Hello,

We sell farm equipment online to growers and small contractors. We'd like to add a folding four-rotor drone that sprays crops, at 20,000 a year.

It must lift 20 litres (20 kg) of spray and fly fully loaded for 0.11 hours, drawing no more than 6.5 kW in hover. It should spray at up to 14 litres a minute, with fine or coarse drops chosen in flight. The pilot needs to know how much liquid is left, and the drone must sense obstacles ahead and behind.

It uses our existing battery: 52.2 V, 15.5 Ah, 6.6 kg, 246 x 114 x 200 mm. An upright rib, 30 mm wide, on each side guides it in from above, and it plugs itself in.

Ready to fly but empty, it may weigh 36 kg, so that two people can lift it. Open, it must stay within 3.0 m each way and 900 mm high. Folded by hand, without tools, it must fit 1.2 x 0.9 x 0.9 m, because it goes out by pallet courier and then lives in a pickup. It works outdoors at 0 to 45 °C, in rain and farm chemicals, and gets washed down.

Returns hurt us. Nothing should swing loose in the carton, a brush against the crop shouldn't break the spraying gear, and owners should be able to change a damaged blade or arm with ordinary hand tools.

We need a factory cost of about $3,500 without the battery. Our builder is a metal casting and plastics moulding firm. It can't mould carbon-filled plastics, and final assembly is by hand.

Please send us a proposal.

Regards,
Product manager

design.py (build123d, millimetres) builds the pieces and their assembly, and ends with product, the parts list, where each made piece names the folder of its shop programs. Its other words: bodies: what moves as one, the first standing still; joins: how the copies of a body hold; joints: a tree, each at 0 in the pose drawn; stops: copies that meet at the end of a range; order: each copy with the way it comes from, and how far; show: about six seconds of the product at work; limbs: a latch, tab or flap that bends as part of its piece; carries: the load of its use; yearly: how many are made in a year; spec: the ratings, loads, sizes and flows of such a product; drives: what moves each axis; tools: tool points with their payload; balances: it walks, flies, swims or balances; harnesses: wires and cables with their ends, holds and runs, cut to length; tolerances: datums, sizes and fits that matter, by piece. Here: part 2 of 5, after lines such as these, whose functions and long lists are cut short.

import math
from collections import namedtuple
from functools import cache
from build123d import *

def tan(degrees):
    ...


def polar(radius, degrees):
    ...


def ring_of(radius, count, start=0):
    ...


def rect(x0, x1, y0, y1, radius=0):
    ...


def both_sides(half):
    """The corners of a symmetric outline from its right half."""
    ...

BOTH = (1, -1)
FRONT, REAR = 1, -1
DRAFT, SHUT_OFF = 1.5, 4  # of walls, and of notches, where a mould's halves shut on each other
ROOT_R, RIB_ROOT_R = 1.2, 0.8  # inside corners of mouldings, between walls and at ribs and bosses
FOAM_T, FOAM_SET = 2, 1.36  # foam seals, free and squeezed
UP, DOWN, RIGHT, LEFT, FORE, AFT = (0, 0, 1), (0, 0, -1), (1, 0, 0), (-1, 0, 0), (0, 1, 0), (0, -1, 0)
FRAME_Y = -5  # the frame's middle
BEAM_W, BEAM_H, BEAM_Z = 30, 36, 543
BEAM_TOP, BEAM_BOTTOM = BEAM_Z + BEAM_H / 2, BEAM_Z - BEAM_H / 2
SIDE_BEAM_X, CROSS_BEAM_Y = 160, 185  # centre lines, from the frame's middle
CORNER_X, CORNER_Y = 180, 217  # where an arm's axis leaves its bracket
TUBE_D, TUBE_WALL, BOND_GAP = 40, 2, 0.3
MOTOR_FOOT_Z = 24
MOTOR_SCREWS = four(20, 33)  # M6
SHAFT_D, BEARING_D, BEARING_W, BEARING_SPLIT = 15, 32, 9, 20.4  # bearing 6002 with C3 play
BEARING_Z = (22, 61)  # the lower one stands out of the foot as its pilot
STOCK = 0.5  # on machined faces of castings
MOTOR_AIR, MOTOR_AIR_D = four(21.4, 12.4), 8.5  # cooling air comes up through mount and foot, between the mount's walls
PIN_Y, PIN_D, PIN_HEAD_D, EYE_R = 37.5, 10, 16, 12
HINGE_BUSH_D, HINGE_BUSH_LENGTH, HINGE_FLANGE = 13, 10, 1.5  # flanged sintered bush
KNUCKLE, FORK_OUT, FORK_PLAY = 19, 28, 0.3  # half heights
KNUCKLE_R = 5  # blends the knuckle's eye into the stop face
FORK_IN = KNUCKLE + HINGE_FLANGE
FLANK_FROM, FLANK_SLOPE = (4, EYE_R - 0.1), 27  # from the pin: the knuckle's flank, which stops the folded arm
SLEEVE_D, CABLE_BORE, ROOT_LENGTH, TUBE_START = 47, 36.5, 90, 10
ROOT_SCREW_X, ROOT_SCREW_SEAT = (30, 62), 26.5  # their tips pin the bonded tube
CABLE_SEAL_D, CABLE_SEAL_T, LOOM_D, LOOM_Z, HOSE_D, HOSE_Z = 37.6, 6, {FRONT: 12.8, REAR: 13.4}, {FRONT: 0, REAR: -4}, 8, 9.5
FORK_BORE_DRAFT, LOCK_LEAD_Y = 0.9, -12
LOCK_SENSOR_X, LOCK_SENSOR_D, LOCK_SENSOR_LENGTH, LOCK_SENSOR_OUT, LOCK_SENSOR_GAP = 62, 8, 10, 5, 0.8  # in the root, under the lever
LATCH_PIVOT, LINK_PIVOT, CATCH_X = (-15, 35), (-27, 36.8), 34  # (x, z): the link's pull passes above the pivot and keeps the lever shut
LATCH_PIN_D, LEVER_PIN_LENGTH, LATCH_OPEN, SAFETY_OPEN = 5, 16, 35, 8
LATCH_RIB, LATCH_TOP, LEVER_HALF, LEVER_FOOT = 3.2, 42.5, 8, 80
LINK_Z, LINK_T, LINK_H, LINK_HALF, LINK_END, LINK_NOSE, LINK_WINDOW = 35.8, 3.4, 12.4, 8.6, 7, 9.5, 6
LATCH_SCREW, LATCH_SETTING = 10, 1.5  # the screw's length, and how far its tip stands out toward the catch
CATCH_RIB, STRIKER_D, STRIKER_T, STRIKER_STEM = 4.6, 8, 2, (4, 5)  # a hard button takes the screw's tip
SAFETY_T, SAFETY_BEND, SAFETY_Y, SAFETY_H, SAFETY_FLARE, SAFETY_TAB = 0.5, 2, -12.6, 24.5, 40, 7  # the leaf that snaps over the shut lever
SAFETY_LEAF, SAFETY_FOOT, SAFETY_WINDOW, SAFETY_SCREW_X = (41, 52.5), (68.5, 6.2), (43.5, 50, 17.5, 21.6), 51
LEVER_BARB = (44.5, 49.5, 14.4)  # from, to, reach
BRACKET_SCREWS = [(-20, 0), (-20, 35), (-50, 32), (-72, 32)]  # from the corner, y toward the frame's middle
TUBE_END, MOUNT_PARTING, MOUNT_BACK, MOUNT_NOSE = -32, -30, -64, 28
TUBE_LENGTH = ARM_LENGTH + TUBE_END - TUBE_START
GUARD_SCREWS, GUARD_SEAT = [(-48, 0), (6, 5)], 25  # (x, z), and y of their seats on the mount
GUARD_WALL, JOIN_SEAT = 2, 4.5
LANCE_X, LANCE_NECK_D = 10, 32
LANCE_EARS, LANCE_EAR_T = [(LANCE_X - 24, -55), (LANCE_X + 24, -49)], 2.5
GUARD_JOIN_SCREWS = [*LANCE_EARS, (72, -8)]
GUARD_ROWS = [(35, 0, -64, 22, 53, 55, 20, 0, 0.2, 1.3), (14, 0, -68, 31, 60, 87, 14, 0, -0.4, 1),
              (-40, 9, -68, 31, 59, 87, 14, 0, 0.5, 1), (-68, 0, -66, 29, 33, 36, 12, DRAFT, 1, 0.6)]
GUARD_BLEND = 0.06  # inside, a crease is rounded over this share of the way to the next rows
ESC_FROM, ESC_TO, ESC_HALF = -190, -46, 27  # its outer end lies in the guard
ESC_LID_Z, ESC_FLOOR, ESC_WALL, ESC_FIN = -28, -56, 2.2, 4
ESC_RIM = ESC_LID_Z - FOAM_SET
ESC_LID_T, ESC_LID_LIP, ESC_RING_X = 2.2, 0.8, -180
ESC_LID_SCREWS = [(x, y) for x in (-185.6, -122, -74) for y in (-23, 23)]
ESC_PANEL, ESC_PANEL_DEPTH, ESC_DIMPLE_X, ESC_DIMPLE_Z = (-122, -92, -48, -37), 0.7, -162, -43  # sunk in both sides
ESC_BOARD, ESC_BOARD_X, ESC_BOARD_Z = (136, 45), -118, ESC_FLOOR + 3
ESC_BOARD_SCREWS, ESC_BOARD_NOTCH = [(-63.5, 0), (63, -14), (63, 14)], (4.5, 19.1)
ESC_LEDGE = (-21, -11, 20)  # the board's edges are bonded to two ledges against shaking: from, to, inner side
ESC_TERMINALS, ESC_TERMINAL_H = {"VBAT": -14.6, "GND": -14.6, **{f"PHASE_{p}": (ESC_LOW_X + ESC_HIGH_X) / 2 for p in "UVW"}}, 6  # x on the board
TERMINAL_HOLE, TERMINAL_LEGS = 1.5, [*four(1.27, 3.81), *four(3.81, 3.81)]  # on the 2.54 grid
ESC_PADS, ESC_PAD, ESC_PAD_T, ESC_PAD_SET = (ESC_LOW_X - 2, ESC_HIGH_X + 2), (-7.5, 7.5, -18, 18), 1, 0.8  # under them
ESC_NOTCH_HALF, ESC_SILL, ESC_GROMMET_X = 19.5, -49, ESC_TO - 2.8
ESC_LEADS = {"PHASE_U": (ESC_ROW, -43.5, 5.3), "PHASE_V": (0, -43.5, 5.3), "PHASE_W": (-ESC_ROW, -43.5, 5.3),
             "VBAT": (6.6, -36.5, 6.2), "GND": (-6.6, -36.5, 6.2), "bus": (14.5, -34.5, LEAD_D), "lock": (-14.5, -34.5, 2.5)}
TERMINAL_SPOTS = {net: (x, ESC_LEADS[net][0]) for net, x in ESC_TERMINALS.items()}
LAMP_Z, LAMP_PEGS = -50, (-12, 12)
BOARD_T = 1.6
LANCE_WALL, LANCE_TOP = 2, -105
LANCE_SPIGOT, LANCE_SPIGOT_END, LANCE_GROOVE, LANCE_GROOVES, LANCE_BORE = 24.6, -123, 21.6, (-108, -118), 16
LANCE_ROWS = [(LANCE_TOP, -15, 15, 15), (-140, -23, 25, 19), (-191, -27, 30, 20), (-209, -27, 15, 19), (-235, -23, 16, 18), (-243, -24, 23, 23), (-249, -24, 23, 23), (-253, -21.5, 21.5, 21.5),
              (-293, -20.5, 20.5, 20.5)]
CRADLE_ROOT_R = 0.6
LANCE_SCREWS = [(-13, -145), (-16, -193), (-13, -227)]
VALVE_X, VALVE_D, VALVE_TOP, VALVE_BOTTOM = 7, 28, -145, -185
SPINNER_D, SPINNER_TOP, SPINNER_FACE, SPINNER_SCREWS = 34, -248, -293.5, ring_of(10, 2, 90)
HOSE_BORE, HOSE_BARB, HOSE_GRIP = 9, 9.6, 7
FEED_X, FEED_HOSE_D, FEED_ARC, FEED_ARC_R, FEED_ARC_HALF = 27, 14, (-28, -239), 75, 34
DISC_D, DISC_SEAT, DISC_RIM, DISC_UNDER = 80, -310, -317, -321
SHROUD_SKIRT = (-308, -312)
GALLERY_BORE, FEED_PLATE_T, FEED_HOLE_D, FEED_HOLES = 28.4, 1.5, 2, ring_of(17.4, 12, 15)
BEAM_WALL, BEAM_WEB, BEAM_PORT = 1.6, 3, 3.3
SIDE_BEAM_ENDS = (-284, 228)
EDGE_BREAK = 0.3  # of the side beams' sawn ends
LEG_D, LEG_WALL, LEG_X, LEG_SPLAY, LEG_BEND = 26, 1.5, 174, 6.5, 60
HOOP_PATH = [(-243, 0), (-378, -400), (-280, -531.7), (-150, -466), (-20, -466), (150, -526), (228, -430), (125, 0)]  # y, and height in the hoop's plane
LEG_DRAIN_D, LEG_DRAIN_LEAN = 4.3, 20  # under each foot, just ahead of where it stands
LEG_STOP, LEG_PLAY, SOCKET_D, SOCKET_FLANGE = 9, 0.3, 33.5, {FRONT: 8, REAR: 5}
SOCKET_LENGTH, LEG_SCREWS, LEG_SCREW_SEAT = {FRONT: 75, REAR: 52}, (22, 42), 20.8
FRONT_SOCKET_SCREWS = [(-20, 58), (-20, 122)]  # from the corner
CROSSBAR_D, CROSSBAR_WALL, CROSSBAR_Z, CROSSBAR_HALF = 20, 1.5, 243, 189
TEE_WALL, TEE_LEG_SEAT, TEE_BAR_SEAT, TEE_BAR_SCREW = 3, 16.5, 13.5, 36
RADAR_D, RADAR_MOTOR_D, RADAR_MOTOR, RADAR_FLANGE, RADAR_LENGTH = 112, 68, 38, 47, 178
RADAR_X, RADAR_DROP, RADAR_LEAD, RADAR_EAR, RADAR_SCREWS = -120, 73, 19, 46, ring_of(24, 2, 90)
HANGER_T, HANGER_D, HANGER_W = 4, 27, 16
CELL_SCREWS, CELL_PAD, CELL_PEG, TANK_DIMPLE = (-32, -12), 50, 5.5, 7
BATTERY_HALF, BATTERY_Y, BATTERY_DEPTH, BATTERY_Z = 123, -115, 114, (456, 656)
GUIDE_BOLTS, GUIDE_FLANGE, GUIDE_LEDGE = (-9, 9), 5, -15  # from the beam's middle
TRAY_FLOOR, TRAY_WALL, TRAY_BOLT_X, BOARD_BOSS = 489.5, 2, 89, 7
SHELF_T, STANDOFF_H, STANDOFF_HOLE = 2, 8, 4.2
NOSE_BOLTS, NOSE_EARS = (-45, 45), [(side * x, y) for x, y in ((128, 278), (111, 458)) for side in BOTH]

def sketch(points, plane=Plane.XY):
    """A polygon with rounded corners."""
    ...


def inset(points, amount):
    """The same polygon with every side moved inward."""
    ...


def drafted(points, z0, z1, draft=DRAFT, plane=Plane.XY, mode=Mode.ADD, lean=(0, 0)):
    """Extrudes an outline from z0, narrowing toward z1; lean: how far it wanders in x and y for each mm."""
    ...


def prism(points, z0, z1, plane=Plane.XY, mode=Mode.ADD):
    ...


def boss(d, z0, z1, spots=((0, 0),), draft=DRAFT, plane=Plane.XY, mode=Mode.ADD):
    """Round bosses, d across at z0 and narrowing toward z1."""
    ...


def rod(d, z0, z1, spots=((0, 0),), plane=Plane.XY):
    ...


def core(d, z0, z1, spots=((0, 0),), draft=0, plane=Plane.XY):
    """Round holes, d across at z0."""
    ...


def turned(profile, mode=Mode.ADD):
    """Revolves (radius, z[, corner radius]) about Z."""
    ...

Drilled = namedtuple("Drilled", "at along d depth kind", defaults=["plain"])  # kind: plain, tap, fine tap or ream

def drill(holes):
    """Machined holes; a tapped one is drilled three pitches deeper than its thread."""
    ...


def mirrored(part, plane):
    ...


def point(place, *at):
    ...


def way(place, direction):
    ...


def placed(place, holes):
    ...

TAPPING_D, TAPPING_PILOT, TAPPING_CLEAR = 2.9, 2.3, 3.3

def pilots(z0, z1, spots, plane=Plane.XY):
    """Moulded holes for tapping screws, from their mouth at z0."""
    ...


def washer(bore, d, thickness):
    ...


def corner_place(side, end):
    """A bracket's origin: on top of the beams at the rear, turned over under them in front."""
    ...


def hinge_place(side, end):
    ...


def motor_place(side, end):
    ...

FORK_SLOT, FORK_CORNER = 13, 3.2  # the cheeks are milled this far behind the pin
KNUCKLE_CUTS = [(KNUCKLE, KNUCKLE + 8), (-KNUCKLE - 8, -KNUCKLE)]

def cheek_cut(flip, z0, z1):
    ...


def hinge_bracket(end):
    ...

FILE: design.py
def make_rear_bracket_left():
    return mirrored(hinge_bracket(REAR), Plane.YZ)


ROOT_SCREW_FACE, ROOT_PAD = Pos(0, 0, -ROOT_SCREW_SEAT) * Rot(0, -1, 0), Pos(0, 0, ROOT_SCREW_SEAT) * Rot(0, 1, 0)
ROOT_CORE, ROOT_CORE_DEPTH = [(0, 24.5)], 10  # lightens the foot of the catch
LOCK_SENSOR = ROOT_PAD * Pos(LOCK_SENSOR_X, 0, LOCK_SENSOR_OUT)


def root_holes(flip):
    return [Drilled((0, flip * PIN_Y, KNUCKLE), DOWN, HINGE_BUSH_D, 2 * KNUCKLE + 2, "ream"),
            Drilled((CATCH_X - STRIKER_T, 0, LATCH_PIVOT[1]), LEFT, STRIKER_STEM[0], STRIKER_STEM[1] + 2, "ream"),
            *placed(ROOT_SCREW_FACE, [Drilled((x, 0, 0), UP, 4, 8, "tap") for x in ROOT_SCREW_X]),
            *placed(ROOT_PAD, [Drilled((SAFETY_SCREW_X, 0, 0), DOWN, 3, 7, "tap"), Drilled((LOCK_SENSOR_X, 0, 0), DOWN, LOCK_SENSOR_D, 8, "fine tap")])]


@cache
def root_casting():
    """The sleeve on the tube's inner end, with the knuckle, the latch's catch, and a pad for the safety catch and the lock sensor."""
    heel_x, heel_y = FLANK_FROM[0], PIN_Y + FLANK_FROM[1]
    with BuildPart() as root:
        boss(SLEEVE_D, 0, ROOT_LENGTH, draft=0.7, plane=Plane.YZ)
        with BuildPart():
            prism([(0, 11), (0, PIN_Y - EYE_R - 0.7, KNUCKLE_R), (-EYE_R, PIN_Y - EYE_R + 3, EYE_R - 0.5), (-EYE_R, PIN_Y + EYE_R - 0.3, EYE_R - 0.5),
                   (0, PIN_Y + EYE_R), (heel_x, heel_y, EYE_R), (heel_x + (heel_y - 11) / tan(FLANK_SLOPE), 11)], -25, 25)
            prism([(-14, KNUCKLE + 0.3), (0, KNUCKLE + 0.6), (82, KNUCKLE - 0.7), (82, 0.7 - KNUCKLE), (0, -KNUCKLE - 0.6), (-14, -KNUCKLE - 0.3)],
                  -55, 55, Plane.XZ, Mode.INTERSECT)
            with BuildPart(mode=Mode.SUBTRACT):
                drafted(rect(8, 55, 5.5 - KNUCKLE, KNUCKLE - 5.5, 1), 7, 82, draft=-1, plane=Plane.YZ)
                core(2 * EYE_R - 2, -25, 25, [(0, PIN_Y)])
            core(SLEEVE_D + 1.6, 0, -KNUCKLE_R, draft=-3, plane=Plane.YZ)  # the blend clears the fork's sleeve
        drafted(rect(-CATCH_RIB, CATCH_RIB, 20, LATCH_PIVOT[1] + 4.6, 2), 0, CATCH_X - STRIKER_T, draft=1, plane=Plane.YZ)
        drafted(rect(-6.5, 6.5, -ROOT_SCREW_SEAT, -18, 1.8), 0, ROOT_SCREW_X[1] + 8, draft=1, plane=Plane.YZ)
        drafted(rect(-8, 8, 17, ROOT_SCREW_SEAT, 1.9), 0, LEVER_FOOT + 6, draft=1, plane=Plane.YZ)
        core(HINGE_BUSH_D - 0.6, KNUCKLE + 1, -KNUCKLE - 1, [(0, PIN_Y)], draft=1.2)
        core(TUBE_D - 0.6, ROOT_LENGTH, TUBE_START + STOCK, draft=0.8, plane=Plane.YZ)
        core(CABLE_BORE, TUBE_START + STOCK, 0, draft=2, plane=Plane.YZ)
        core(CABLE_BORE + 5, 0, 5, draft=35, plane=Plane.YZ)
        core(4, 0, ROOT_CORE_DEPTH, ROOT_CORE, 3, Plane.YZ)
    return root.part


@cache
def make_arm_root_a():
    with BuildPart() as root:
        add(root_casting())
        core(TUBE_D + BOND_GAP, ROOT_LENGTH, TUBE_START, plane=Plane.YZ)
        core(TUBE_D + BOND_GAP + 1, ROOT_LENGTH, ROOT_LENGTH - 1, draft=45, plane=Plane.YZ)
        for z0, z1 in KNUCKLE_CUTS:
            prism(cheek_cut(1, z0, z1), -FORK_SLOT, FORK_SLOT, Plane.YZ, Mode.SUBTRACT)
        drill(root_holes(1))
    return root.part


def make_arm_root_b():
    return mirrored(make_arm_root_a(), Plane.XZ)


HINGE_PIN_LENGTH, HINGE_PIN_HEAD = FORK_IN + FORK_OUT - 0.8, FORK_OUT - FORK_IN
HINGE_PIN_PROFILE = [(0, -HINGE_PIN_LENGTH), (PIN_D / 2 - 0.6, -HINGE_PIN_LENGTH), (PIN_D / 2 - 0.02, 0.8 - HINGE_PIN_LENGTH), (PIN_D / 2 - 0.02, 0),
                     (PIN_HEAD_D / 2 - 0.4, 0), (PIN_HEAD_D / 2 - 0.02, 0.6), (PIN_HEAD_D / 2 - 0.02, HINGE_PIN_HEAD - 0.6), (PIN_HEAD_D / 2 - 0.6, HINGE_PIN_HEAD), (0, HINGE_PIN_HEAD)]
HINGE_PIN_HOLES = [Drilled((0, 0, -HINGE_PIN_LENGTH), UP, 6, 12, "tap")]
HINGE_PIN_KEY, HINGE_PIN_SOCKET = 5, 4


def make_hinge_bush():
    with BuildPart() as bush:
        rod(PIN_HEAD_D, 0, HINGE_FLANGE)
        rod(HINGE_BUSH_D, HINGE_FLANGE - HINGE_BUSH_LENGTH, 0)
        core(PIN_D, -HINGE_BUSH_LENGTH, HINGE_FLANGE)
    return bush.part


def make_hinge_pin():
    """Its head slides in the upper cheek; a conical washer draws it and the knuckle onto the lower one, so that friction keeps the arm folded."""
    with BuildPart() as pin:
        turned(HINGE_PIN_PROFILE)
        prism(ring_of(HINGE_PIN_KEY / math.sqrt(3), 6), HINGE_PIN_HEAD - HINGE_PIN_SOCKET, HINGE_PIN_HEAD, mode=Mode.SUBTRACT)
        drill(HINGE_PIN_HOLES)
    return pin.part


LEVER_PLAN = [(-33, -LEVER_HALF, 2), (50, -LEVER_HALF, 6), (60, -13, 6), (92, -13, 8), (92, 13, 8), (60, 13, 6), (50, LEVER_HALF, 6), (-33, LEVER_HALF, 2)]
LEVER_BACK = LATCH_TOP + 4.5
LEVER_CREST = [(-80, LEVER_BACK), (53, LEVER_BACK, 12), (73, 32.4, 16), (130, 26.4)]
LEVER_HOLES = [Drilled((x, -LEVER_HALF - 1, z), FORE, LATCH_PIN_D + 0.15, 2 * LEVER_HALF + 2) for x, z in (LATCH_PIVOT, LINK_PIVOT)]


def lever_casting():
    """Two cheeks under a paddle that bends down to the sleeve; its foot rests there when it is shut."""
    with BuildPart() as lever:
        drafted(LEVER_PLAN, LEVER_BACK, 24, draft=1)
        prism([(-36, 38), (-25, 29.8), (-9, 29.8), (6, 39.5), (CATCH_X - 4, 39.5), (CATCH_X - 3, LATCH_TOP), (51.2, LATCH_TOP, 9.5),
               (71.1, 28.6, 18.5), (100, 25.6), (100, 20), (-36, 20)], -20, 20, Plane.XZ, Mode.SUBTRACT)
        drafted(rect(-45, CATCH_X, -LATCH_RIB - 0.6, LATCH_RIB + 0.6), LATCH_TOP, 28, draft=-1.5, mode=Mode.SUBTRACT)
        drafted(rect(-45, LATCH_PIVOT[0] + 8, -LATCH_RIB - 0.6, LATCH_RIB + 0.6), LATCH_TOP, LEVER_BACK, mode=Mode.SUBTRACT)
        drafted(rect(-2, CATCH_X, -CATCH_RIB - 0.5, CATCH_RIB + 0.5), LATCH_TOP, 28, draft=-1.5, mode=Mode.SUBTRACT)
        boss(7, 29.5, ROOT_SCREW_SEAT - (LEVER_FOOT - 3.1) * tan(1), [(LEVER_FOOT, 0)], draft=5)
        boss(LOCK_SENSOR_D + 0.8, 40, LOCK_SENSOR.position.Z + LOCK_SENSOR_GAP, [(LOCK_SENSOR_X, 0)], draft=3)  # the sensor's target
        with BuildPart():  # the barb for the safety catch
            x0, x1, reach = LEVER_BARB
            drafted(rect(x0, x1, -reach, 0), LEVER_BACK, LATCH_TOP + 1, draft=3)
            prism([(-reach, LEVER_BACK - 1), (2.5 - reach, LATCH_TOP), (-reach, LATCH_TOP)], x0, x1, Plane.YZ, Mode.SUBTRACT)
        prism([*LEVER_CREST, (130, 60), (-80, 60)], -20, 20, Plane.XZ, Mode.SUBTRACT)
    return lever.part


def make_latch_lever():
    with BuildPart() as lever:
        add(lever_casting())
        drill(LEVER_HOLES)
    return lever.part


def make_striker():
    with BuildPart() as button:
        rod(STRIKER_D, -STRIKER_T, 0)
        rod(STRIKER_STEM[0] + 0.03, -STRIKER_T - STRIKER_STEM[1], -STRIKER_T)
    return button.part


SAFETY_HOLES = [(3.2, SAFETY_SCREW_X), (LOCK_SENSOR_D + 0.3, LOCK_SENSOR_X)]  # the sensor clocks it


def safety_plan(tip):
    (x0, x1), (end, half) = SAFETY_LEAF, SAFETY_FOOT
    return [(x0, half, 1), (x0, tip, 2), (x1, tip, 2), (x1, -half, 1.5), (end, -half, 4), (end, half, 4)]


def make_safety_catch():
    """The lever's barb snaps into its window; a thumb presses the tab aside to open the latch."""
    t, r, y = SAFETY_T, SAFETY_BEND, SAFETY_Y
    up, out = polar(1, SAFETY_FLARE)
    tip_y, tip_z = y - SAFETY_TAB * out, SAFETY_H + SAFETY_TAB * up
    with BuildPart() as leaf:
        prism([(10, 0), (y - t, 0, r + t), (y - t, SAFETY_H - t * tan(SAFETY_FLARE / 2), r), (tip_y - t * up, tip_z - t * out), (tip_y, tip_z),
               (y, SAFETY_H, r + t), (y, t, r), (10, t)], 0, ROOT_LENGTH, Plane.YZ)
        prism(safety_plan(-40), 0, 40, mode=Mode.INTERSECT)
        fillet(leaf.edges().filter_by(lambda edge: edge.length < 2 * t).group_by(Axis.Z)[-1], 2)
        prism(rect(*SAFETY_WINDOW, 0.5), 0, 20, Plane.XZ, Mode.SUBTRACT)
        for d, x in SAFETY_HOLES:
            core(d, 0, t, [(x, 0)])
    return leaf.part


LINK_INSIDE = CATCH_X + LATCH_SETTING
LINK_TIP, LINK_SIDE = LINK_INSIDE + LINK_NOSE, LINK_HALF + LINK_T
LINK_HOLES = [Drilled((LINK_PIVOT[0], -LINK_SIDE, LINK_PIVOT[1]), FORE, LATCH_PIN_D + 0.2, 2 * LINK_SIDE + 1),
              Drilled((LATCH_PIVOT[0], -LINK_SIDE, LATCH_PIVOT[1]), FORE, LINK_WINDOW, 2 * LINK_SIDE + 1),  # the lever's pin is driven in through here
              Drilled((LINK_TIP, 0, LATCH_PIVOT[1]), LEFT, 6, LINK_NOSE + 2, "tap")]


def link_forging():
    """A stirrup round the catch; a screw in its nose sets the latch's pull."""
    tail, low = LINK_PIVOT[0] - LINK_END, LINK_Z - LINK_H / 2
    leg = [(LINK_INSIDE, LINK_HALF, 3), (tail, LINK_HALF, 1.5), (tail, LINK_SIDE, 1.5), (LINK_TIP, LINK_SIDE, 6)]
    with BuildPart() as link:
        for z in (low, low + LINK_H):
            drafted([*leg, *((x, -y, r) for x, y, r in reversed(leg))], LINK_Z, z, draft=3)
        prism([(tail, low + 5), (tail + 6, low), (tail, low)], -20, 20, Plane.XZ, Mode.SUBTRACT)  # clears the sleeve when open
    return link.part


def make_latch_link():
    with BuildPart() as link:
        add(link_forging())
        drill(LINK_HOLES)
    return link.part


def grooved_pin(profile, clip, z):
    """The clip's groove lies under z."""
    groove, d, thickness = clip
    with BuildPart() as pin:
        turned(profile)
        turned(rect(groove / 2, d / 2, z - thickness - 0.05, z), Mode.SUBTRACT)
    return pin.part


LINK_PIN_GRIP, LINK_CLIP = 2 * LINK_SIDE + 0.6, (4, 9, 0.7)  # DIN 6799 4
LINK_PIN_PROFILE = [(0, -27.5), (2.1, -27.5), (LATCH_PIN_D / 2, -27.1), (LATCH_PIN_D / 2, 0), (4.2, 0), (4.2, 1.2), (3.8, 1.6), (0, 1.6)]


def make_link_pin():
    return grooved_pin(LINK_PIN_PROFILE, LINK_CLIP, -LINK_PIN_GRIP)


def cable_seal(*holes):
    """Shuts one end of an arm and grips what passes; each (y, diameter) is slit to the rim, the first through the lock lead's hole."""
    with BuildPart() as seal:
        for face in BOTH:
            boss(CABLE_SEAL_D, 0, face * CABLE_SEAL_T / 2)
        for y, d in holes:
            core(d, -CABLE_SEAL_T, CABLE_SEAL_T, [(0, y)])
            prism(rect(-20, 0, y - 0.5, y + 0.5), -CABLE_SEAL_T, CABLE_SEAL_T, mode=Mode.SUBTRACT)
        core(ESC_LEADS["lock"][2] - 0.2, -CABLE_SEAL_T, CABLE_SEAL_T, [(LOCK_LEAD_Y, holes[0][0])])
    return seal.part


def make_front_cable_seal():
    return cable_seal((LOOM_Z[FRONT], LOOM_D[FRONT]))


def make_rear_cable_seal():
    return cable_seal((LOOM_Z[REAR], LOOM_D[REAR]), (HOSE_Z, HOSE_D - 0.2))


def make_lock_sensor():
    """Rides on the arm and senses the lever, which is on the frame: it answers only when the arm is out and the lever shut."""
    with BuildPart() as sensor:
        rod(LOCK_SENSOR_D, -LOCK_SENSOR_LENGTH, 0)
    return sensor.part


# ---------------------------------------------------------------- tube, motor mount and guard
def arm_tube(side, end):
    """In the motor's coordinates; the pin holes at the root set the motor's lean."""
    root = motor_place(side, end).inverse() * hinge_place(side, end)
    x, z = GUARD_SCREWS[0]
    with BuildPart() as tube:
        rod(TUBE_D, TUBE_END - TUBE_LENGTH, TUBE_END, plane=Plane.YZ)
        core(TUBE_D - 2 * TUBE_WALL, TUBE_END - TUBE_LENGTH, TUBE_END, plane=Plane.YZ)
        core(4.2, -TUBE_D, TUBE_D, [(x, z)], plane=Plane.XZ)
        core(4.2, -TUBE_D, 0, [(ESC_SCREW_X, 0)])  # clocks the motor mount while its glue sets
        core(4.2, -TUBE_D, 0, [(x, 0) for x in ROOT_SCREW_X], plane=Plane(root))
        core(4.2, 0, TUBE_D, [(LOCK_SENSOR_X, 0)], plane=Plane(root))  # the lock sensor's lead
    return tube.part


ESC_SCREW_X, ESC_SCREW_SEAT = -57, ESC_LID_Z + ESC_LID_T
MOUNT_HOLES = [*(Drilled((x, side * GUARD_SEAT, z), (0, -side, 0), 4, 8, "tap") for x, z in GUARD_SCREWS for side in BOTH),
               Drilled((ESC_SCREW_X, 0, ESC_SCREW_SEAT), UP, 4, 8, "tap")]
MOUNT_POCKET, MOUNT_EYE = BEARING_Z[0] - 0.1, 25


def mount_casting():
    """A sleeve for the tube and a channel under the motor."""
    channel = both_sides([(19.6, -12, 1.5), (GUARD_SEAT + 0.4, -12, 1.5), (GUARD_SEAT + 0.4, 19, 1), (41, 19, 1.5), (41, MOTOR_FOOT_Z + 1.2, 1.5)])
    channel += [(-19.6, 19, 2), (19.6, 19, 2)]
    with BuildPart() as mount:
        boss(47.5, MOUNT_PARTING, MOUNT_BACK, draft=1, plane=Plane.YZ)
        drafted(rect(-GUARD_SEAT - 0.2, GUARD_SEAT + 0.2, -6, 6, 1.5), MOUNT_PARTING, MOUNT_BACK + 6, draft=1, plane=Plane.YZ)
        drafted(rect(-6, 6, ESC_SCREW_SEAT - 0.1, 0, 1.5), MOUNT_PARTING, MOUNT_BACK, draft=0.6, plane=Plane.YZ)
        drafted(channel, MOUNT_PARTING, MOUNT_PARTING - 6, draft=2, plane=Plane.YZ)
        core(TUBE_D - 0.6, MOUNT_BACK, MOUNT_PARTING, draft=1.3, plane=Plane.YZ)
        drafted(channel, MOUNT_PARTING, MOUNT_NOSE, draft=0.8, plane=Plane.YZ)
        prism([(MOUNT_PARTING + 2, -13), (14, -4), (MOUNT_NOSE + 1, 13), (MOUNT_NOSE + 1, -13)], -30, 30, Plane.XZ, Mode.SUBTRACT)
    return mount.part


MOTOR_SCREW_SEAT = 20


def make_motor_mount():
    with BuildPart() as mount:
        add(mount_casting())
        split(bisect_by=Plane.XY.offset(MOTOR_FOOT_Z), keep=Keep.BOTTOM)
        core(BEARING_D + 0.05, MOUNT_POCKET, MOTOR_FOOT_Z)
        core(MOUNT_EYE, 17, MOTOR_FOOT_Z)
        core(MOTOR_AIR_D + 0.5, 17, MOTOR_FOOT_Z, MOTOR_AIR)
        core(6.6, 17, MOTOR_FOOT_Z, MOTOR_SCREWS)
        core(11, 17, MOTOR_SCREW_SEAT, MOTOR_SCREWS)
        core(TUBE_D + BOND_GAP, MOUNT_BACK, TUBE_END, plane=Plane.YZ)
        core(TUBE_D + BOND_GAP + 1, MOUNT_BACK, MOUNT_BACK + 1, draft=45, plane=Plane.YZ)
        drill(MOUNT_HOLES)
    return mount.part


def guard_plan(back, back_half, half, nose, nose_half):
    return [(back - 0.7, -12), (nose + 0.7, -12), (nose, nose_half, 9), (0.42 * half, half, 0.75 * half), (-0.45 * half, half, 0.8 * half), (back, back_half, 7)]


def guard_section(row, wall):
    z, slope, *sizes, lean, lift, share = row
    plan = [(x * math.hypot(1, tan(slope)), *rest) for x, *rest in guard_plan(*sizes)]
    level = Plane((0, 0, z + lift * wall), x_dir=(1, 0, tan(slope)), z_dir=(-tan(slope), -tan(lean), 1))
    return sketch(inset(plan, share * wall), level).outer_wire()


def guard_body(wall):
    """The +y half of the boat-shaped guard, and a little past its middle; with wall, so far under its skin."""
    return Solid.make_loft([guard_section(row, wall) for row in GUARD_ROWS], ruled=True)


@cache
def guard_room():
    """The room inside, with its creases and its floor's edge rounded."""

    def toward(k, other, share):
        return guard_section([a + (b - a) * share for a, b in zip(GUARD_ROWS[k], other)], GUARD_WALL)

    start, lofts = guard_section(GUARD_ROWS[0], GUARD_WALL), []
    for k, (upper, lower) in enumerate(zip(GUARD_ROWS, GUARD_ROWS[2:]), 1):
        middle = [(a + b) / 2 for a, b in zip(upper, lower)]
        bend = [toward(k, upper, GUARD_BLEND), toward(k, middle, GUARD_BLEND / 2), toward(k, lower, GUARD_BLEND)]
        lofts += [Solid.make_loft([start, bend[0]], ruled=True), Solid.make_loft(bend)]
        start = bend[-1]
    with BuildPart() as room:
        add([*lofts, Solid.make_loft([start, guard_section(GUARD_ROWS[-1], GUARD_WALL)], ruled=True)])
        fillet(room.faces().sort_by(Axis.Z)[0].edges().sort_by(Axis.Y)[1:], ROOT_R)
    return room.part


GUARD_SIDE = Plane((0, 0, 0), x_dir=RIGHT, z_dir=FORE)  # x along the arm, y down


def on_guard(spots):
    return [(x, -z) for x, z in spots]


def head_wells(d, seat, radius, draft, spots):
    """Wells that widen outward from a screw's seat, whose corner is as round as the head allows."""
    profile = [(0, seat), (d / 2, seat, radius), (d / 2 + (70 - seat) * tan(draft), 70), (0, 70)]
    one = Solid.revolve(sketch(profile, Plane.XZ), 360, Axis.Z)
    add([GUARD_SIDE.location * Pos(x, y) * one for x, y in spots], mode=Mode.SUBTRACT)


def join_holes(spots, heads):
    """For tapping screws that draw two half shells together."""
    if heads:
        head_wells(6.4, JOIN_SEAT, 0.4, 0.7, spots)
        core(TAPPING_CLEAR, 0, JOIN_SEAT, spots, plane=GUARD_SIDE)
    else:
        pilots(0, 9.5, spots, GUARD_SIDE)
        core(3.2, 11, 70, spots, -0.7, GUARD_SIDE)


def guard_openings():
    with BuildPart() as openings:
        rod(TUBE_D + 1, -80, -58, plane=Plane.YZ)
        drafted(rect(-80, -56.5, 23.5, 61.5), 0, ESC_HALF + 0.6, SHUT_OFF, GUARD_SIDE)  # the controller's end
        drafted(rect(-80, -58, 15, 27), 0, 8, SHUT_OFF, GUARD_SIDE)
        rod(LANCE_NECK_D + 0.6, -75, -62, [(LANCE_X, 0)])  # takes the lance at the rear, and lets cooling air in at the front
        for x in (-1, 10, 21):  # cooling air, between the columns of the joining screws
            drafted(rect(x - 4.5, x + 4.5, 45, 61, 2), 20, 60, plane=GUARD_SIDE)
    return openings.part


@cache
def guard_half(heads):
    """A shell with screw wells; heads: the joining screws enter from this half."""
    wells, joins = on_guard(GUARD_SCREWS), on_guard(GUARD_JOIN_SCREWS)
    with BuildPart() as room:
        add(guard_room())
        boss(12, GUARD_SEAT, 70, wells, -1, GUARD_SIDE, Mode.SUBTRACT)
        fillet(room.edges(Select.NEW), RIB_ROOT_R)
        for spot, foot in zip(joins, (LANCE_EAR_T, LANCE_EAR_T, 0)):
            boss(10 if heads else 6, foot, 70, [spot], -0.7, GUARD_SIDE, Mode.SUBTRACT)
            fillet(room.edges(Select.NEW), RIB_ROOT_R)
    with BuildPart() as guard:
        add(guard_body(0))
        add(room.part, mode=Mode.SUBTRACT)
        boss(5.6, LANCE_EAR_T, 0, joins[:2], 2, GUARD_SIDE)  # spigots through the lance's ears
        split(bisect_by=GUARD_SIDE)
        head_wells(8.2, GUARD_SEAT + 3, 0.5, 1, wells)
        core(4.5, GUARD_SEAT, GUARD_SEAT + 3, wells, plane=GUARD_SIDE)
        join_holes(joins, heads)
        add(guard_openings(), mode=Mode.SUBTRACT)
    return guard.part


def make_motor_guard_a():
    return guard_half(True)


def make_motor_guard_b():
    return mirrored(guard_half(False), Plane.XZ)


# ---------------------------------------------------------------- speed controller
ESC_PLAN = rect(ESC_FROM, ESC_TO, -ESC_HALF, ESC_HALF, 4)
ESC_CASE_HOLES = [*(Drilled((x, y, ESC_RIM), DOWN, 3, 7.5, "tap") for x, y in ESC_LID_SCREWS),
                  *(Drilled((ESC_BOARD_X + x, y, ESC_BOARD_Z), DOWN, 3, 5.2, "tap") for x, y in ESC_BOARD_SCREWS),
                  *(Drilled((ESC_FROM - 1, y, LAMP_Z), RIGHT, 4, 4.5) for y in LAMP_PEGS)]


ESC_NOTCH = both_sides([(ESC_NOTCH_HALF - 1, ESC_SILL, 3), (ESC_NOTCH_HALF, ESC_RIM)])


def esc_side(side):
    """The case's drafted side, with z into its wall."""
    return Plane((0, side * (ESC_HALF - ESC_RIM * tan(DRAFT)), 0), x_dir=(side, 0, 0), z_dir=(0, -side, tan(DRAFT)))


def esc_case_casting():
    under = ESC_FLOOR - ESC_WALL
    posts = [(ESC_BOARD_X + x, y) for x, y in ESC_BOARD_SCREWS]
    x0, x1, z0, z1 = ESC_PANEL
    with BuildPart() as case:
        drafted(ESC_PLAN, ESC_RIM, under)
        fillet(case.edges().group_by(Axis.Z)[0], 2.5)
        drafted(inset(ESC_PLAN, ESC_WALL), ESC_RIM, ESC_FLOOR, mode=Mode.SUBTRACT)
        with BuildPart():
            boss(6, ESC_RIM, ESC_FLOOR, ESC_LID_SCREWS, draft=-1.2)
            drafted(inset(ESC_PLAN, 0.6), ESC_RIM, ESC_FLOOR, mode=Mode.INTERSECT)
        boss(7, ESC_FLOOR, ESC_BOARD_Z, posts, draft=3)
        boss(7, under, under - ESC_FIN, posts, draft=3)
        for x in ESC_PADS:
            drafted(rect(*ESC_PAD, 2), ESC_FLOOR, ESC_BOARD_Z - ESC_PAD_SET, 3, Plane((ESC_BOARD_X + x, 0, 0)))
        for side in BOTH:
            drafted(rect(*ESC_LEDGE[:2], side * ESC_LEDGE[2], side * (ESC_HALF - ESC_WALL)), ESC_FLOOR, ESC_BOARD_Z, 3, Plane((ESC_BOARD_X, 0, 0)))
        for y in range(-18, 19, 6):  # cooling fins
            drafted(rect(ESC_FROM + 14, ESC_TO - 32, y - 1, y + 1), under, under - ESC_FIN, draft=3)
        prism(ESC_NOTCH, ESC_TO - 5, ESC_TO + 1, Plane.YZ, Mode.SUBTRACT)
        for side in BOTH:
            drafted(rect(side * x0, side * x1, z0, z1, 3), -1, ESC_PANEL_DEPTH, 20, esc_side(side), Mode.SUBTRACT)
            core(8, -1, ESC_PANEL_DEPTH, [(side * ESC_DIMPLE_X, ESC_DIMPLE_Z)], 20, esc_side(side))
    return case.part


def make_esc_case():
    with BuildPart() as case:
        add(esc_case_casting())
        drill(ESC_CASE_HOLES)
    return case.part


def make_esc_lid():
    """Hangs the controller by a band round the tube and a screw into the motor mount; its lip sets the gasket's squeeze."""
    top, band = ESC_LID_Z + ESC_LID_T, TUBE_D / 2 + 2
    with BuildPart() as lid:
        drafted(ESC_PLAN, ESC_RIM, top, draft=2)
        drafted(inset(ESC_PLAN, ESC_LID_LIP), ESC_RIM, ESC_LID_Z, draft=2, mode=Mode.SUBTRACT)
        with BuildPart():
            prism([(-band - 0.5, top), (band + 0.5, top), (band - 0.3, band, band - 0.5), (0.3 - band, band, band - 0.5)], ESC_RING_X - 5, ESC_RING_X + 5, Plane.YZ)
            drafted(rect(ESC_RING_X - 2, ESC_RING_X + 2, -30, 30), top, band + 1, draft=0.7, mode=Mode.INTERSECT)
        core(TUBE_D + 0.4, ESC_RING_X - 5, ESC_RING_X + 5, draft=0.6, plane=Plane.YZ)
        for side in BOTH:
            drafted(rect(ESC_RING_X + 1, MOUNT_BACK - 6, side * 15 - 0.8, side * 15 + 0.8), top, top + 8, draft=1)
        core(3.4, ESC_RIM, top, ESC_LID_SCREWS)
        core(4.5, ESC_RIM, top, [(ESC_SCREW_X, 0)])
    return lid.part


def gasket(outline, windows, holes=()):
    """Self-adhesive foam at its free thickness, about the gap that it fills from z = 0 up."""
    low = (FOAM_SET - FOAM_T) / 2
    with BuildPart() as foam:
        prism(outline, low, low + FOAM_T)
        for window in windows:
            prism(window, low, low + FOAM_T, mode=Mode.SUBTRACT)
        for spot in holes:
            core(GASKET_HOLE, low, low + FOAM_T, [spot])
    return foam.part


GASKET_HOLE = 3
ESC_GASKET = (inset(ESC_PLAN, ESC_LID_LIP), [rect(ESC_FROM + 8, ESC_TO - 5, -19.5, 19.5, 3)], ESC_LID_SCREWS)


def make_esc_gasket():
    return gasket(*ESC_GASKET)

def grommet_block(notch, leads, length):
    """Is squeezed into a notch, with its flange inside the wall; each (x, y, diameter) lead is pushed in through a knife slit."""
    mouth = [y for _, y, *radius in notch if not radius][0]
    grown = lambda by: [(x, y if r else mouth, r) for x, y, r in inset(notch, -by)]
    with BuildPart() as block:
        drafted(grown(0.5), 0, length, draft=1)
        drafted(grown(1.6), 0, -1.6, draft=1)
        for x, y, d in leads:
            core(d - 0.2, -2, length, [(x, y)])
    return block.part


def make_esc_grommet():
    return grommet_block(ESC_NOTCH, ESC_LEADS.values(), 4.5)


LAMP_SEAT = ESC_FROM + (ESC_RIM - LAMP_Z) * tan(DRAFT)


def make_arm_lamp():
    """A lens bar on z = 0, whose two pegs lead the light of the board's LEDs through the case."""
    with BuildPart() as lens:
        drafted(rect(-22, 22, -5, 5, 3), 0, 3, draft=15)
        boss(3.8, 0, -2.5, [(y, 0) for y in LAMP_PEGS])
    return lens.part


def bare_board(size, screws):
    with BuildPart() as board:
        prism(rect(-size[0] / 2, size[0] / 2, -size[1] / 2, size[1] / 2), 0, BOARD_T)
        core(3.2, 0, BOARD_T, screws)
    return board.part


def esc_board_outline():
    """Notched round the bosses of the lid's screws."""
    (x, y), (half, root) = (size / 2 for size in ESC_BOARD), ESC_BOARD_NOTCH
    first, *others = (at - ESC_BOARD_X for at, _ in ESC_LID_SCREWS[::2])
    edge = [(-x, root), (first + half - 2, root), (first + half + 1, y)]
    for at in others:
        edge += [(at - half - 1, y), (at - half + 2, root), (at + half - 2, root), (at + half + 1, y)]
    return [*((u, -v) for u, v in edge), (x, -y), (x, y), *reversed(edge)]


def make_esc_board():
    with BuildPart() as board:
        prism(esc_board_outline(), 0, BOARD_T)
        core(3.2, 0, BOARD_T, ESC_BOARD_SCREWS)
        core(TERMINAL_HOLE, 0, BOARD_T, [leg for spot in TERMINAL_SPOTS.values() for leg in on_board(spot, TERMINAL_LEGS)])
    return board.part


def make_esc_terminal():
    """Its screw clamps a ring lug of 1 mm."""
    with BuildPart() as terminal:
        prism(rect(-4.5, 4.5, -4.5, 4.5), 0, ESC_TERMINAL_H)
        rod(TERMINAL_HOLE - 0.2, -2.5, 0, TERMINAL_LEGS)
        rod(4, ESC_TERMINAL_H, ESC_TERMINAL_H + 1)
        boss(7, ESC_TERMINAL_H + 1, ESC_TERMINAL_H + 3.2, draft=20)
    return terminal.part


def make_thermal_pad():
    with BuildPart() as pad:
        prism(inset(rect(*ESC_PAD, 2.5), 0.5), -ESC_PAD_SET, ESC_PAD_T - ESC_PAD_SET)
    return pad.part


# ---------------------------------------------------------------- spray lance
LANCE_NECK_TOP = -43
LANCE_NECK_BORE = [(0, LANCE_NECK_TOP), (LANCE_BORE / 2 + 3, LANCE_NECK_TOP), (LANCE_BORE / 2 + 0.4, -88), (LANCE_BORE / 2, LANCE_SPIGOT_END), (0, LANCE_SPIGOT_END)]


def make_lance_neck():
    """Rubber, so that the lance swings aside when it is struck. Its ears lie between the guard's halves; the shells' ribs grip its grooves."""
    radius, spigot, root = LANCE_NECK_D / 2, LANCE_SPIGOT / 2, LANCE_GROOVE / 2
    ears = [(x - LANCE_X, -z) for x, z in LANCE_EARS]
    grooves = [corner for z in LANCE_GROOVES for corner in ((spigot, z + 0.9), (root, z + 0.9), (root, z - 0.9), (spigot, z - 0.9))]
    with BuildPart() as neck:
        turned([(0, LANCE_NECK_TOP), (radius, LANCE_NECK_TOP - 0.3), (radius, -86, 3), (13, -93, 8), (14.6, LANCE_TOP + 0.2), (spigot, LANCE_TOP + 0.1), *grooves,
                (spigot, LANCE_SPIGOT_END + 0.3), (0, LANCE_SPIGOT_END)])
        for x, y in ears:
            for face in BOTH:
                drafted(rect(min(x, 0) - 6, max(x, 0) + 6, y - 5.5, y + 5.5, 4), 0, face * LANCE_EAR_T, 3, GUARD_SIDE)
        core(5.6, -LANCE_EAR_T, LANCE_EAR_T, ears, plane=GUARD_SIDE)
        turned(LANCE_NECK_BORE, Mode.SUBTRACT)
    return neck.part


def lance_body(wall):
    """The +y half of the lance, and a little past its middle; with wall, the room inside."""
    sections = []
    for k, (z, inner, outer, half) in enumerate(LANCE_ROWS):
        radius = 0.95 * min(half, (outer - inner) / 2)
        plan = [(inner - 0.2, -6), (outer + 0.2, -6), (outer - 0.4, half, radius), (inner + 0.4, half, radius)]
        past = wall * ((k == 0) - (k == len(LANCE_ROWS) - 1))
        sections.append(sketch(inset(plan, wall), Plane.XY.offset(z + past)).outer_wire())
    return Solid.make_loft(sections, ruled=True)


def feed_end(end):
    """The plane across the blue hose's upper (1) or lower (-1) end; its z looks into the hose."""
    dx, dz = polar(FEED_ARC_R, end * FEED_ARC_HALF)
    return Plane((FEED_ARC[0] + dx, 0, FEED_ARC[1] + dz), x_dir=FORE, z_dir=(end * dz, 0, -end * dx))


FEED_GRIP = math.degrees(HOSE_GRIP / FEED_ARC_R)


def feed_bend(end, bore, d, degrees):
    """A tube that follows the blue hose's arc from one of its ends."""
    with BuildPart() as tube:
        with BuildSketch(feed_end(end)):
            Circle(d / 2)
            Circle(bore / 2, mode=Mode.SUBTRACT)
        revolve(axis=Axis((FEED_ARC[0], 0, FEED_ARC[1]), (0, end, 0)), revolution_arc=degrees)
    return tube.part


def union_nut(end):
    prism(ring_of(9.5, 6, 30), -2, 5, feed_end(end))
    core(FEED_HOSE_D + 0.4, 0, 5, plane=feed_end(end))


def lance_opening():
    return Solid.make_cylinder(FEED_HOSE_D / 2 + 0.5, 30, feed_end(1).offset(-22))


@cache
def lance_half(heads):
    screws = on_guard(LANCE_SCREWS)
    with BuildPart() as room:
        add(lance_body(LANCE_WALL))
        for z in (*LANCE_GROOVES, VALVE_TOP - 8, VALVE_BOTTOM + 10, SPINNER_TOP - 8, SPINNER_FACE + 8):  # cradles
            drafted(rect(-40, 40, -z - 0.55, -z + 0.55), -7, 30, -0.6, GUARD_SIDE, Mode.SUBTRACT)
            fillet(room.edges(Select.NEW).filter_by(lambda edge: edge.bounding_box().max.Y > -2), CRADLE_ROOT_R)
        boss(9.6 if heads else 6, 0, 30, screws, -0.7, GUARD_SIDE, Mode.SUBTRACT)
        rod(LANCE_GROOVE - 0.6, LANCE_SPIGOT_END, LANCE_TOP)
        rod(VALVE_D - 2, VALVE_BOTTOM + 5, VALVE_TOP - 4, [(VALVE_X, 0)])
        rod(SPINNER_D - 2, SPINNER_FACE + 4, SPINNER_TOP - 4)
    with BuildPart() as shell:
        add(lance_body(0))
        add(room.part, mode=Mode.SUBTRACT)
        split(bisect_by=GUARD_SIDE)
        add(lance_opening(), mode=Mode.SUBTRACT)
        join_holes(screws, heads)
    return shell.part


def make_lance_shell_a():
    return lance_half(True)


def make_lance_shell_b():
    return mirrored(lance_half(False), Plane.XZ)


def grooved_can(d, z0, z1, grooves, spot=(0, 0)):
    rod(d, z0, z1, [spot])
    for z in grooves:
        add(Pos(*spot, z - 0.9) * washer(d - 2, d + 1, 1.8), mode=Mode.SUBTRACT)


VALVE_INLET, VALVE_LEAD = (VALVE_X - 5, -3.5, VALVE_TOP + 4), (VALVE_X - 5, 5.5, VALVE_TOP)


def make_spray_valve():
    outlet = feed_end(1)
    with BuildPart() as valve:
        grooved_can(VALVE_D, VALVE_BOTTOM, VALVE_TOP, (VALVE_TOP - 8, VALVE_BOTTOM + 10), (VALVE_X, 0))
        rod(12, VALVE_TOP, VALVE_INLET[2], [VALVE_INLET[:2]])
        rod(HOSE_BARB, -22, 0, plane=outlet)
        union_nut(1)
        add(feed_bend(1, 6, HOSE_BARB, FEED_GRIP))
        core(6, -29, 0, plane=outlet)
        core(7, VALVE_BOTTOM + 12, VALVE_INLET[2], [VALVE_INLET[:2]])
        core(22, VALVE_BOTTOM + 10, VALVE_BOTTOM + 16, [(VALVE_X, 0)])
    return valve.part


def make_feed_hose():
    return feed_bend(1, HOSE_BORE, FEED_HOSE_D, 2 * FEED_ARC_HALF)


FEED_SEAT = SPINNER_FACE - 4


def make_feed_nipple():
    end = feed_end(-1)
    knee = (FEED_X - end.origin.X) / end.z_dir.X
    centre = end.offset(knee).origin
    with BuildPart() as nipple:
        with Locations(centre):
            Sphere(5.6)
        rod(HOSE_BARB, knee, 0, plane=end)
        union_nut(-1)
        add(feed_bend(-1, 6, HOSE_BARB, FEED_GRIP))
        rod(10, FEED_SEAT, centre.Z, [(FEED_X, 0)])
        rod(7.18, FEED_SEAT - 9, FEED_SEAT, [(FEED_X, 0)])
        with Locations(centre):
            Sphere(3.3, mode=Mode.SUBTRACT)
        core(6, knee, 0, plane=end)
        core(5.5, FEED_SEAT - 9, centre.Z, [(FEED_X, 0)])
    return nipple.part


def make_atomizer_motor():
    with BuildPart() as motor:
        grooved_can(SPINNER_D, SPINNER_FACE, SPINNER_TOP, (SPINNER_TOP - 8, SPINNER_FACE + 8))
        core(8.1, SPINNER_FACE, SPINNER_TOP - 4)
        core(18.6, SPINNER_FACE + 9.9, SPINNER_TOP - 9.9)
        core(3, SPINNER_FACE, SPINNER_FACE + 7, SPINNER_SCREWS)
    return motor.part


def make_atomizer_rotor():
    with BuildPart() as rotor:
        rod(18, SPINNER_FACE + 10, SPINNER_TOP - 10)
        rod(8, DISC_SEAT, SPINNER_TOP - 5)
        rod(5, DISC_UNDER + 0.3, DISC_SEAT)
        rod(4, DISC_UNDER - 7, DISC_UNDER + 0.3)
        prism(rect(2.1, 4, -3, 3), DISC_UNDER, DISC_SEAT, mode=Mode.SUBTRACT)  # the flat that drives the disc
    return rotor.part


SHROUD_PROFILE = [(20.5, SPINNER_FACE), (23, SPINNER_FACE - 6), (DISC_D / 2 - 0.2, SHROUD_SKIRT[0]), (DISC_D / 2, SHROUD_SKIRT[1])]
SHROUD_WALLS = [(1.4, 2, ROOT_R), (1.6, 1.4, ROOT_R + LANCE_WALL), (1.9, 1.2, ROOT_R), (2, 0, 0)]  # at each corner: inward, downward, radius inside
SHROUD_INSIDE = [(r - dr, z - dz, radius) for (r, z), (dr, dz, radius) in zip(SHROUD_PROFILE, SHROUD_WALLS)]
FEED_PLATE_TOP = SHROUD_SKIRT[1] + FEED_PLATE_T


def make_atomizer_shroud():
    (top, waist, *skirt), roof = SHROUD_PROFILE, SHROUD_INSIDE[0][1]
    with BuildPart() as gallery_wall:
        boss(GALLERY_BORE + 3.4, roof, FEED_PLATE_TOP, draft=0.7)
        core(GALLERY_BORE, roof, FEED_PLATE_TOP, draft=-0.7)
    with BuildPart() as shroud:
        turned([(5, SPINNER_FACE), top, (*waist, ROOT_R), *skirt, (5, SHROUD_SKIRT[1])])
        boss(11, FEED_SEAT, SHROUD_SKIRT[0] + 2, [(FEED_X, 0)], draft=-2)
        turned([(0, roof), *SHROUD_INSIDE, (0, SHROUD_SKIRT[1])], Mode.SUBTRACT)
        add(gallery_wall.part)
        fillet(shroud.edges(Select.LAST).filter_by_position(Axis.Z, roof - 0.1, roof + 0.1), ROOT_R)
        core(7, FEED_SEAT, SHROUD_SKIRT[0], [(FEED_X, 0)])
        core(3.4, SPINNER_FACE - 2, SPINNER_FACE, SPINNER_SCREWS)
    return shroud.part


def make_feed_plate():
    """Welded into the shroud, it closes a ring gallery, whose holes feed the disc's dish evenly all round."""
    with BuildPart() as plate:
        boss(2 * SHROUD_INSIDE[-1][0], SHROUD_SKIRT[1], FEED_PLATE_TOP, draft=2)
        core(GALLERY_BORE, SHROUD_SKIRT[1], FEED_PLATE_TOP, draft=2)
        core(FEED_HOLE_D, SHROUD_SKIRT[1], FEED_PLATE_TOP, FEED_HOLES)
    return plate.part


def make_atomizer_disc():
    """Ribs fling the liquid off the rim."""
    rim = DISC_D / 2 - 1
    with BuildPart() as disc:
        turned([(0, DISC_UNDER), (14, DISC_UNDER), (22, DISC_RIM), (rim, DISC_RIM), (rim - 0.1, DISC_RIM + 1.8), (21.5, DISC_RIM + 1.8),
                (13.5, DISC_UNDER + 1.8), (5.3, DISC_UNDER + 1.8), (5, DISC_SEAT), (0, DISC_SEAT)])
        for angle in range(0, 360, 20):
            drafted(rect(22.5, rim - 1, -0.55, 0.55), DISC_RIM + 1.8, DISC_RIM + 3.8, plane=Plane.XY.rotated((0, 0, angle)))
        with BuildPart(mode=Mode.SUBTRACT):
            boss(5.05, DISC_UNDER, DISC_SEAT, draft=-0.7)
            drafted(rect(-4, 2.12, -4, 4), DISC_UNDER, DISC_SEAT, -0.7, mode=Mode.INTERSECT)
    return disc.part


# ---------------------------------------------------------------- frame
BEAM_OUTLINE = rect(-BEAM_W / 2, BEAM_W / 2, -BEAM_H / 2, BEAM_H / 2, 2.5)
BEAM_INSIDE = (BEAM_W / 2 - BEAM_WALL, BEAM_H / 2 - BEAM_WALL)
BEAM_VOIDS = [*(rect(s * (BEAM_WEB + 1.3), s * BEAM_INSIDE[0], -BEAM_INSIDE[1], BEAM_INSIDE[1], 1) for s in BOTH),
              *(rect(-BEAM_WEB, BEAM_WEB, s * 3.4, s * BEAM_INSIDE[1], 1) for s in BOTH)]  # two webs take the bolts' pull
CROSS_BEAM_HALF = SIDE_BEAM_X - BEAM_W / 2


def corner_spots(side, end, spots):
    return [point(corner_place(side, end), side * x, y, 0)[:2] for x, y in spots]


def bolt_hole(x):
    return Drilled((x, 0, BEAM_H / 2), DOWN, 5.5, BEAM_H + 1)


SIDE_BEAM_BOLTS = [y for end, spots in ((REAR, BRACKET_SCREWS[:2]), (FRONT, BRACKET_SCREWS[:2] + FRONT_SOCKET_SCREWS)) for _, y in corner_spots(1, end, spots)]
SIDE_BEAM_HOLES = [*map(bolt_hole, [*SIDE_BEAM_BOLTS, *CELL_SCREWS, *(BATTERY_Y + y for y in GUIDE_BOLTS)]), Drilled((SIDE_BEAM_ENDS[0], 0, 0), RIGHT, 4, 11, "tap")]
CROSS_BEAM_HOLES = [bolt_hole(side * x) for side in BOTH for x in (NOSE_BOLTS[1], TRAY_BOLT_X, *(CORNER_X + x for x, _ in BRACKET_SCREWS[2:]))]


def beam(ends, holes):
    """An extrusion along x with a screw port in its middle."""
    with BuildPart() as bar:
        prism(BEAM_OUTLINE, *ends, Plane.YZ)
        for void in BEAM_VOIDS:
            prism(void, *ends, Plane.YZ, Mode.SUBTRACT)
        core(BEAM_PORT, *ends, plane=Plane.YZ)
        drill(holes)
    return bar.part


def make_side_beam():
    with BuildPart() as bar:
        add(beam(SIDE_BEAM_ENDS, SIDE_BEAM_HOLES))
        ends = bar.faces().sort_by(Axis.X)
        chamfer([edge for end in (ends[0], ends[-1]) for rim in end.wires() if len(rim.edges()) > 4 for edge in rim.edges()], EDGE_BREAK)
    return bar.part


def make_cross_beam():
    return beam((-CROSS_BEAM_HALF, CROSS_BEAM_HALF), CROSS_BEAM_HOLES)


TIE_MOUNT_H, TIE_MOUNTS = 3.6, [Pos(side * 68, FRAME_Y - CROSS_BEAM_Y, BEAM_BOTTOM) * Rot(180, 0, side * 45) for side in BOTH]


def make_tie_mount():
    """The lead lies along x."""
    with BuildPart() as mount:
        prism(rect(-6.5, 6.5, -6.5, 6.5, 1), 0, 1)
        prism(rect(-4.5, 4.5, -2, 2), 1, TIE_MOUNT_H)
        prism(rect(-2.7, 2.7, -2, 2), 1, TIE_MOUNT_H - 1, mode=Mode.SUBTRACT)
    return mount.part


GUSSET_OUTLINE = [(-7, -11, 5), (-7, 133, 5), (-33, 133, 5), (-33, 45, 6), (-83, 45, 5), (-83, 19, 5), (-33, -11, 5)]


def make_corner_gusset():
    with BuildPart() as gusset:
        prism(GUSSET_OUTLINE, 0, SHELF_T)
        core(5.5, 0, SHELF_T, BRACKET_SCREWS + FRONT_SOCKET_SCREWS)
    return gusset.part


# ---------------------------------------------------------------- landing gear
def hoop_place(side):
    return Pos(side * LEG_X, 0, BEAM_BOTTOM) * Rot(0, -side * LEG_SPLAY, 0)


def leg_in_hoop(end):
    """At the top of a leg, z down along it, x across the hoop."""
    (y0, z0), (y1, z1) = HOOP_PATH[:2] if end == REAR else HOOP_PATH[:-3:-1]
    return Plane((0, y0, z0), x_dir=RIGHT, z_dir=(0, y1 - y0, z1 - z0)).location


def leg_place(side, end):
    return hoop_place(side) * leg_in_hoop(end)


def foot_drain(end):
    """Lets out the rain and wash water that run down a leg."""
    before, foot, after = (Vector(0, y, z) for y, z in (HOOP_PATH[1:4] if end == REAR else HOOP_PATH[-4:-1]))
    back, ahead = (before - foot).normalized(), (after - foot).normalized()
    centre = foot + (back + ahead) * (LEG_BEND / back.cross(ahead).length)
    inward = Vector(0, *polar(1, 90 + LEG_DRAIN_LEAN))
    return Drilled(tuple(centre - inward * (LEG_BEND + LEG_D / 2)), tuple(inward), LEG_DRAIN_D, LEG_WALL + 1)


CROSSBAR_ALONG = (CROSSBAR_Z - BEAM_BOTTOM) / way(leg_place(1, REAR), UP)[2]  # down the rear leg
TEE_X, CROSSBAR_Y, _ = point(leg_place(1, REAR), 0, 0, CROSSBAR_ALONG)
HOOP_CORNERS = [point(leg_in_hoop(REAR), 0, 0, LEG_STOP), *((0, y, z) for y, z in HOOP_PATH[1:-1]), point(leg_in_hoop(FRONT), 0, 0, LEG_STOP)]
HOOP_HOLES = [*(hole for end in BOTH for hole in placed(leg_in_hoop(end), [Drilled((-LEG_D / 2, 0, z), RIGHT, 4.3, LEG_D + 1) for z in LEG_SCREWS])),
              *placed(leg_in_hoop(REAR), [Drilled((0, -LEG_D / 2, CROSSBAR_ALONG), FORE, 5.2, LEG_D + 1)]), *(foot_drain(end) for end in BOTH)]


def make_landing_hoop():
    with BuildPart() as hoop:
        with BuildLine():
            FilletPolyline(*HOOP_CORNERS, radius=LEG_BEND)
        with BuildSketch(Plane(leg_in_hoop(REAR)).offset(LEG_STOP)):
            Circle(LEG_D / 2)
            Circle(LEG_D / 2 - LEG_WALL, mode=Mode.SUBTRACT)
        sweep()
        drill(HOOP_HOLES)
    return hoop.part


SOCKET_PLAN = {REAR: [(-80, 22, 5), (-80, 44, 5), (-6, 44, 6), (15, -12, 15), (15, -43, 18), (-29, -43, 18), (-36, 14, 10)],
               FRONT: [(-34, 49, 6), (0, 49, 10), (15, 72, 15), (15, 102, 15), (-5, 131, 6), (-34, 131, 6)]}
SOCKET_BOLTS = {REAR: BRACKET_SCREWS, FRONT: FRONT_SOCKET_SCREWS}


def socket_face(side, end):
    """The beams' underside, laid out from the corner, in the socket's coordinates."""
    return leg_place(side, end).inverse() * corner_place(side, end) * Pos(0, 0, -BEAM_H * (end == REAR))


def socket_holes(side, end):
    bolts = [Drilled((side * x, y, 0), (0, 0, end), 5.5, SOCKET_FLANGE[end] + 0.5) for x, y in SOCKET_BOLTS[end]]
    return [*placed(socket_face(side, end), bolts), *(Drilled((side * LEG_SCREW_SEAT, 0, z), (-side, 0, 0), 4.3, 10) for z in LEG_SCREWS),
            *(Drilled((-side * LEG_SCREW_SEAT, 0, z), (side, 0, 0), 4, 10, "tap") for z in LEG_SCREWS)]


@cache
def socket_casting(end):
    """The right-hand socket, z along its leg."""
    face = Plane(socket_face(1, end))
    sunk = lambda depth: Plane(Pos(0, 0, depth / abs(face.z_dir.Z)) * face.location)
    with BuildPart() as socket:
        boss(SOCKET_D, -8, SOCKET_LENGTH[end], draft=0.8)
        drafted(rect(-LEG_SCREW_SEAT - 0.1, LEG_SCREW_SEAT + 0.1, -5.5, 5.5, 1.5), -8, LEG_SCREWS[1] + 7, draft=0.7)
        split(bisect_by=face, keep=Keep.TOP if end == FRONT else Keep.BOTTOM)
        loft([sketch(SOCKET_PLAN[end], face), sketch(inset(SOCKET_PLAN[end], 0.3), sunk(SOCKET_FLANGE[end]))], ruled=True)
        core(LEG_D - 0.4, SOCKET_LENGTH[end], LEG_STOP + STOCK, draft=0.9)
        core(LEG_D - 2.4, LEG_STOP + STOCK, -8, draft=-4)
    return socket.part


@cache
def leg_socket(end):
    with BuildPart() as socket:
        add(socket_casting(end))
        core(LEG_D + LEG_PLAY, LEG_STOP, SOCKET_LENGTH[end])
        core(LEG_D + LEG_PLAY + 1, SOCKET_LENGTH[end], SOCKET_LENGTH[end] - 1, draft=45)
        drill(socket_holes(1, end))
    return socket.part


def make_front_leg_socket_right():
    return leg_socket(FRONT)


def make_front_leg_socket_left():
    return mirrored(leg_socket(FRONT), Plane.YZ)


def make_rear_leg_socket_right():
    return leg_socket(REAR)


def make_rear_leg_socket_left():
    return mirrored(leg_socket(REAR), Plane.YZ)


LEG_WAY = Vector(way(leg_place(1, REAR), UP))
TEE_OUT = tuple(Vector(0, LEG_WAY.Z, -LEG_WAY.Y).normalized())  # square to crossbar and legs, rearward
TEE_SKEW = math.degrees(math.asin(LEG_WAY.X))
HANGER_X = {"short": RADAR_X + RADAR_MOTOR, "long": RADAR_X + RADAR_LENGTH}
CROSSBAR_HOLES = [*(Drilled(tuple(Vector(side * (TEE_X - TEE_BAR_SCREW), 0, 0) - Vector(TEE_OUT) * (CROSSBAR_D / 2)), TEE_OUT, 4.5, CROSSBAR_D + 1) for side in BOTH),
                  *(Drilled((x, -CROSSBAR_D / 2, 0), FORE, 4.3, CROSSBAR_D + 1) for x in (HANGER_X["short"] - HANGER_W / 2, HANGER_X["long"] + HANGER_W / 2))]


def make_crossbar():
    with BuildPart() as bar:
        rod(CROSSBAR_D, -CROSSBAR_HALF, CROSSBAR_HALF, plane=Plane.YZ)
        core(CROSSBAR_D - 2 * CROSSBAR_WALL, -CROSSBAR_HALF, CROSSBAR_HALF, plane=Plane.YZ)
        drill(CROSSBAR_HOLES)
    return bar.part


TEE_LEG, TEE_GAP = Plane.XZ.rotated((0, 0, TEE_SKEW)), 0.3


def tee_tubes():
    return [Solid.make_cylinder(LEG_D / 2 + 0.05, 70, TEE_LEG.offset(-35)), Solid.make_cylinder(CROSSBAR_D / 2 + 0.05, 55, Plane.YZ.offset(-55))]
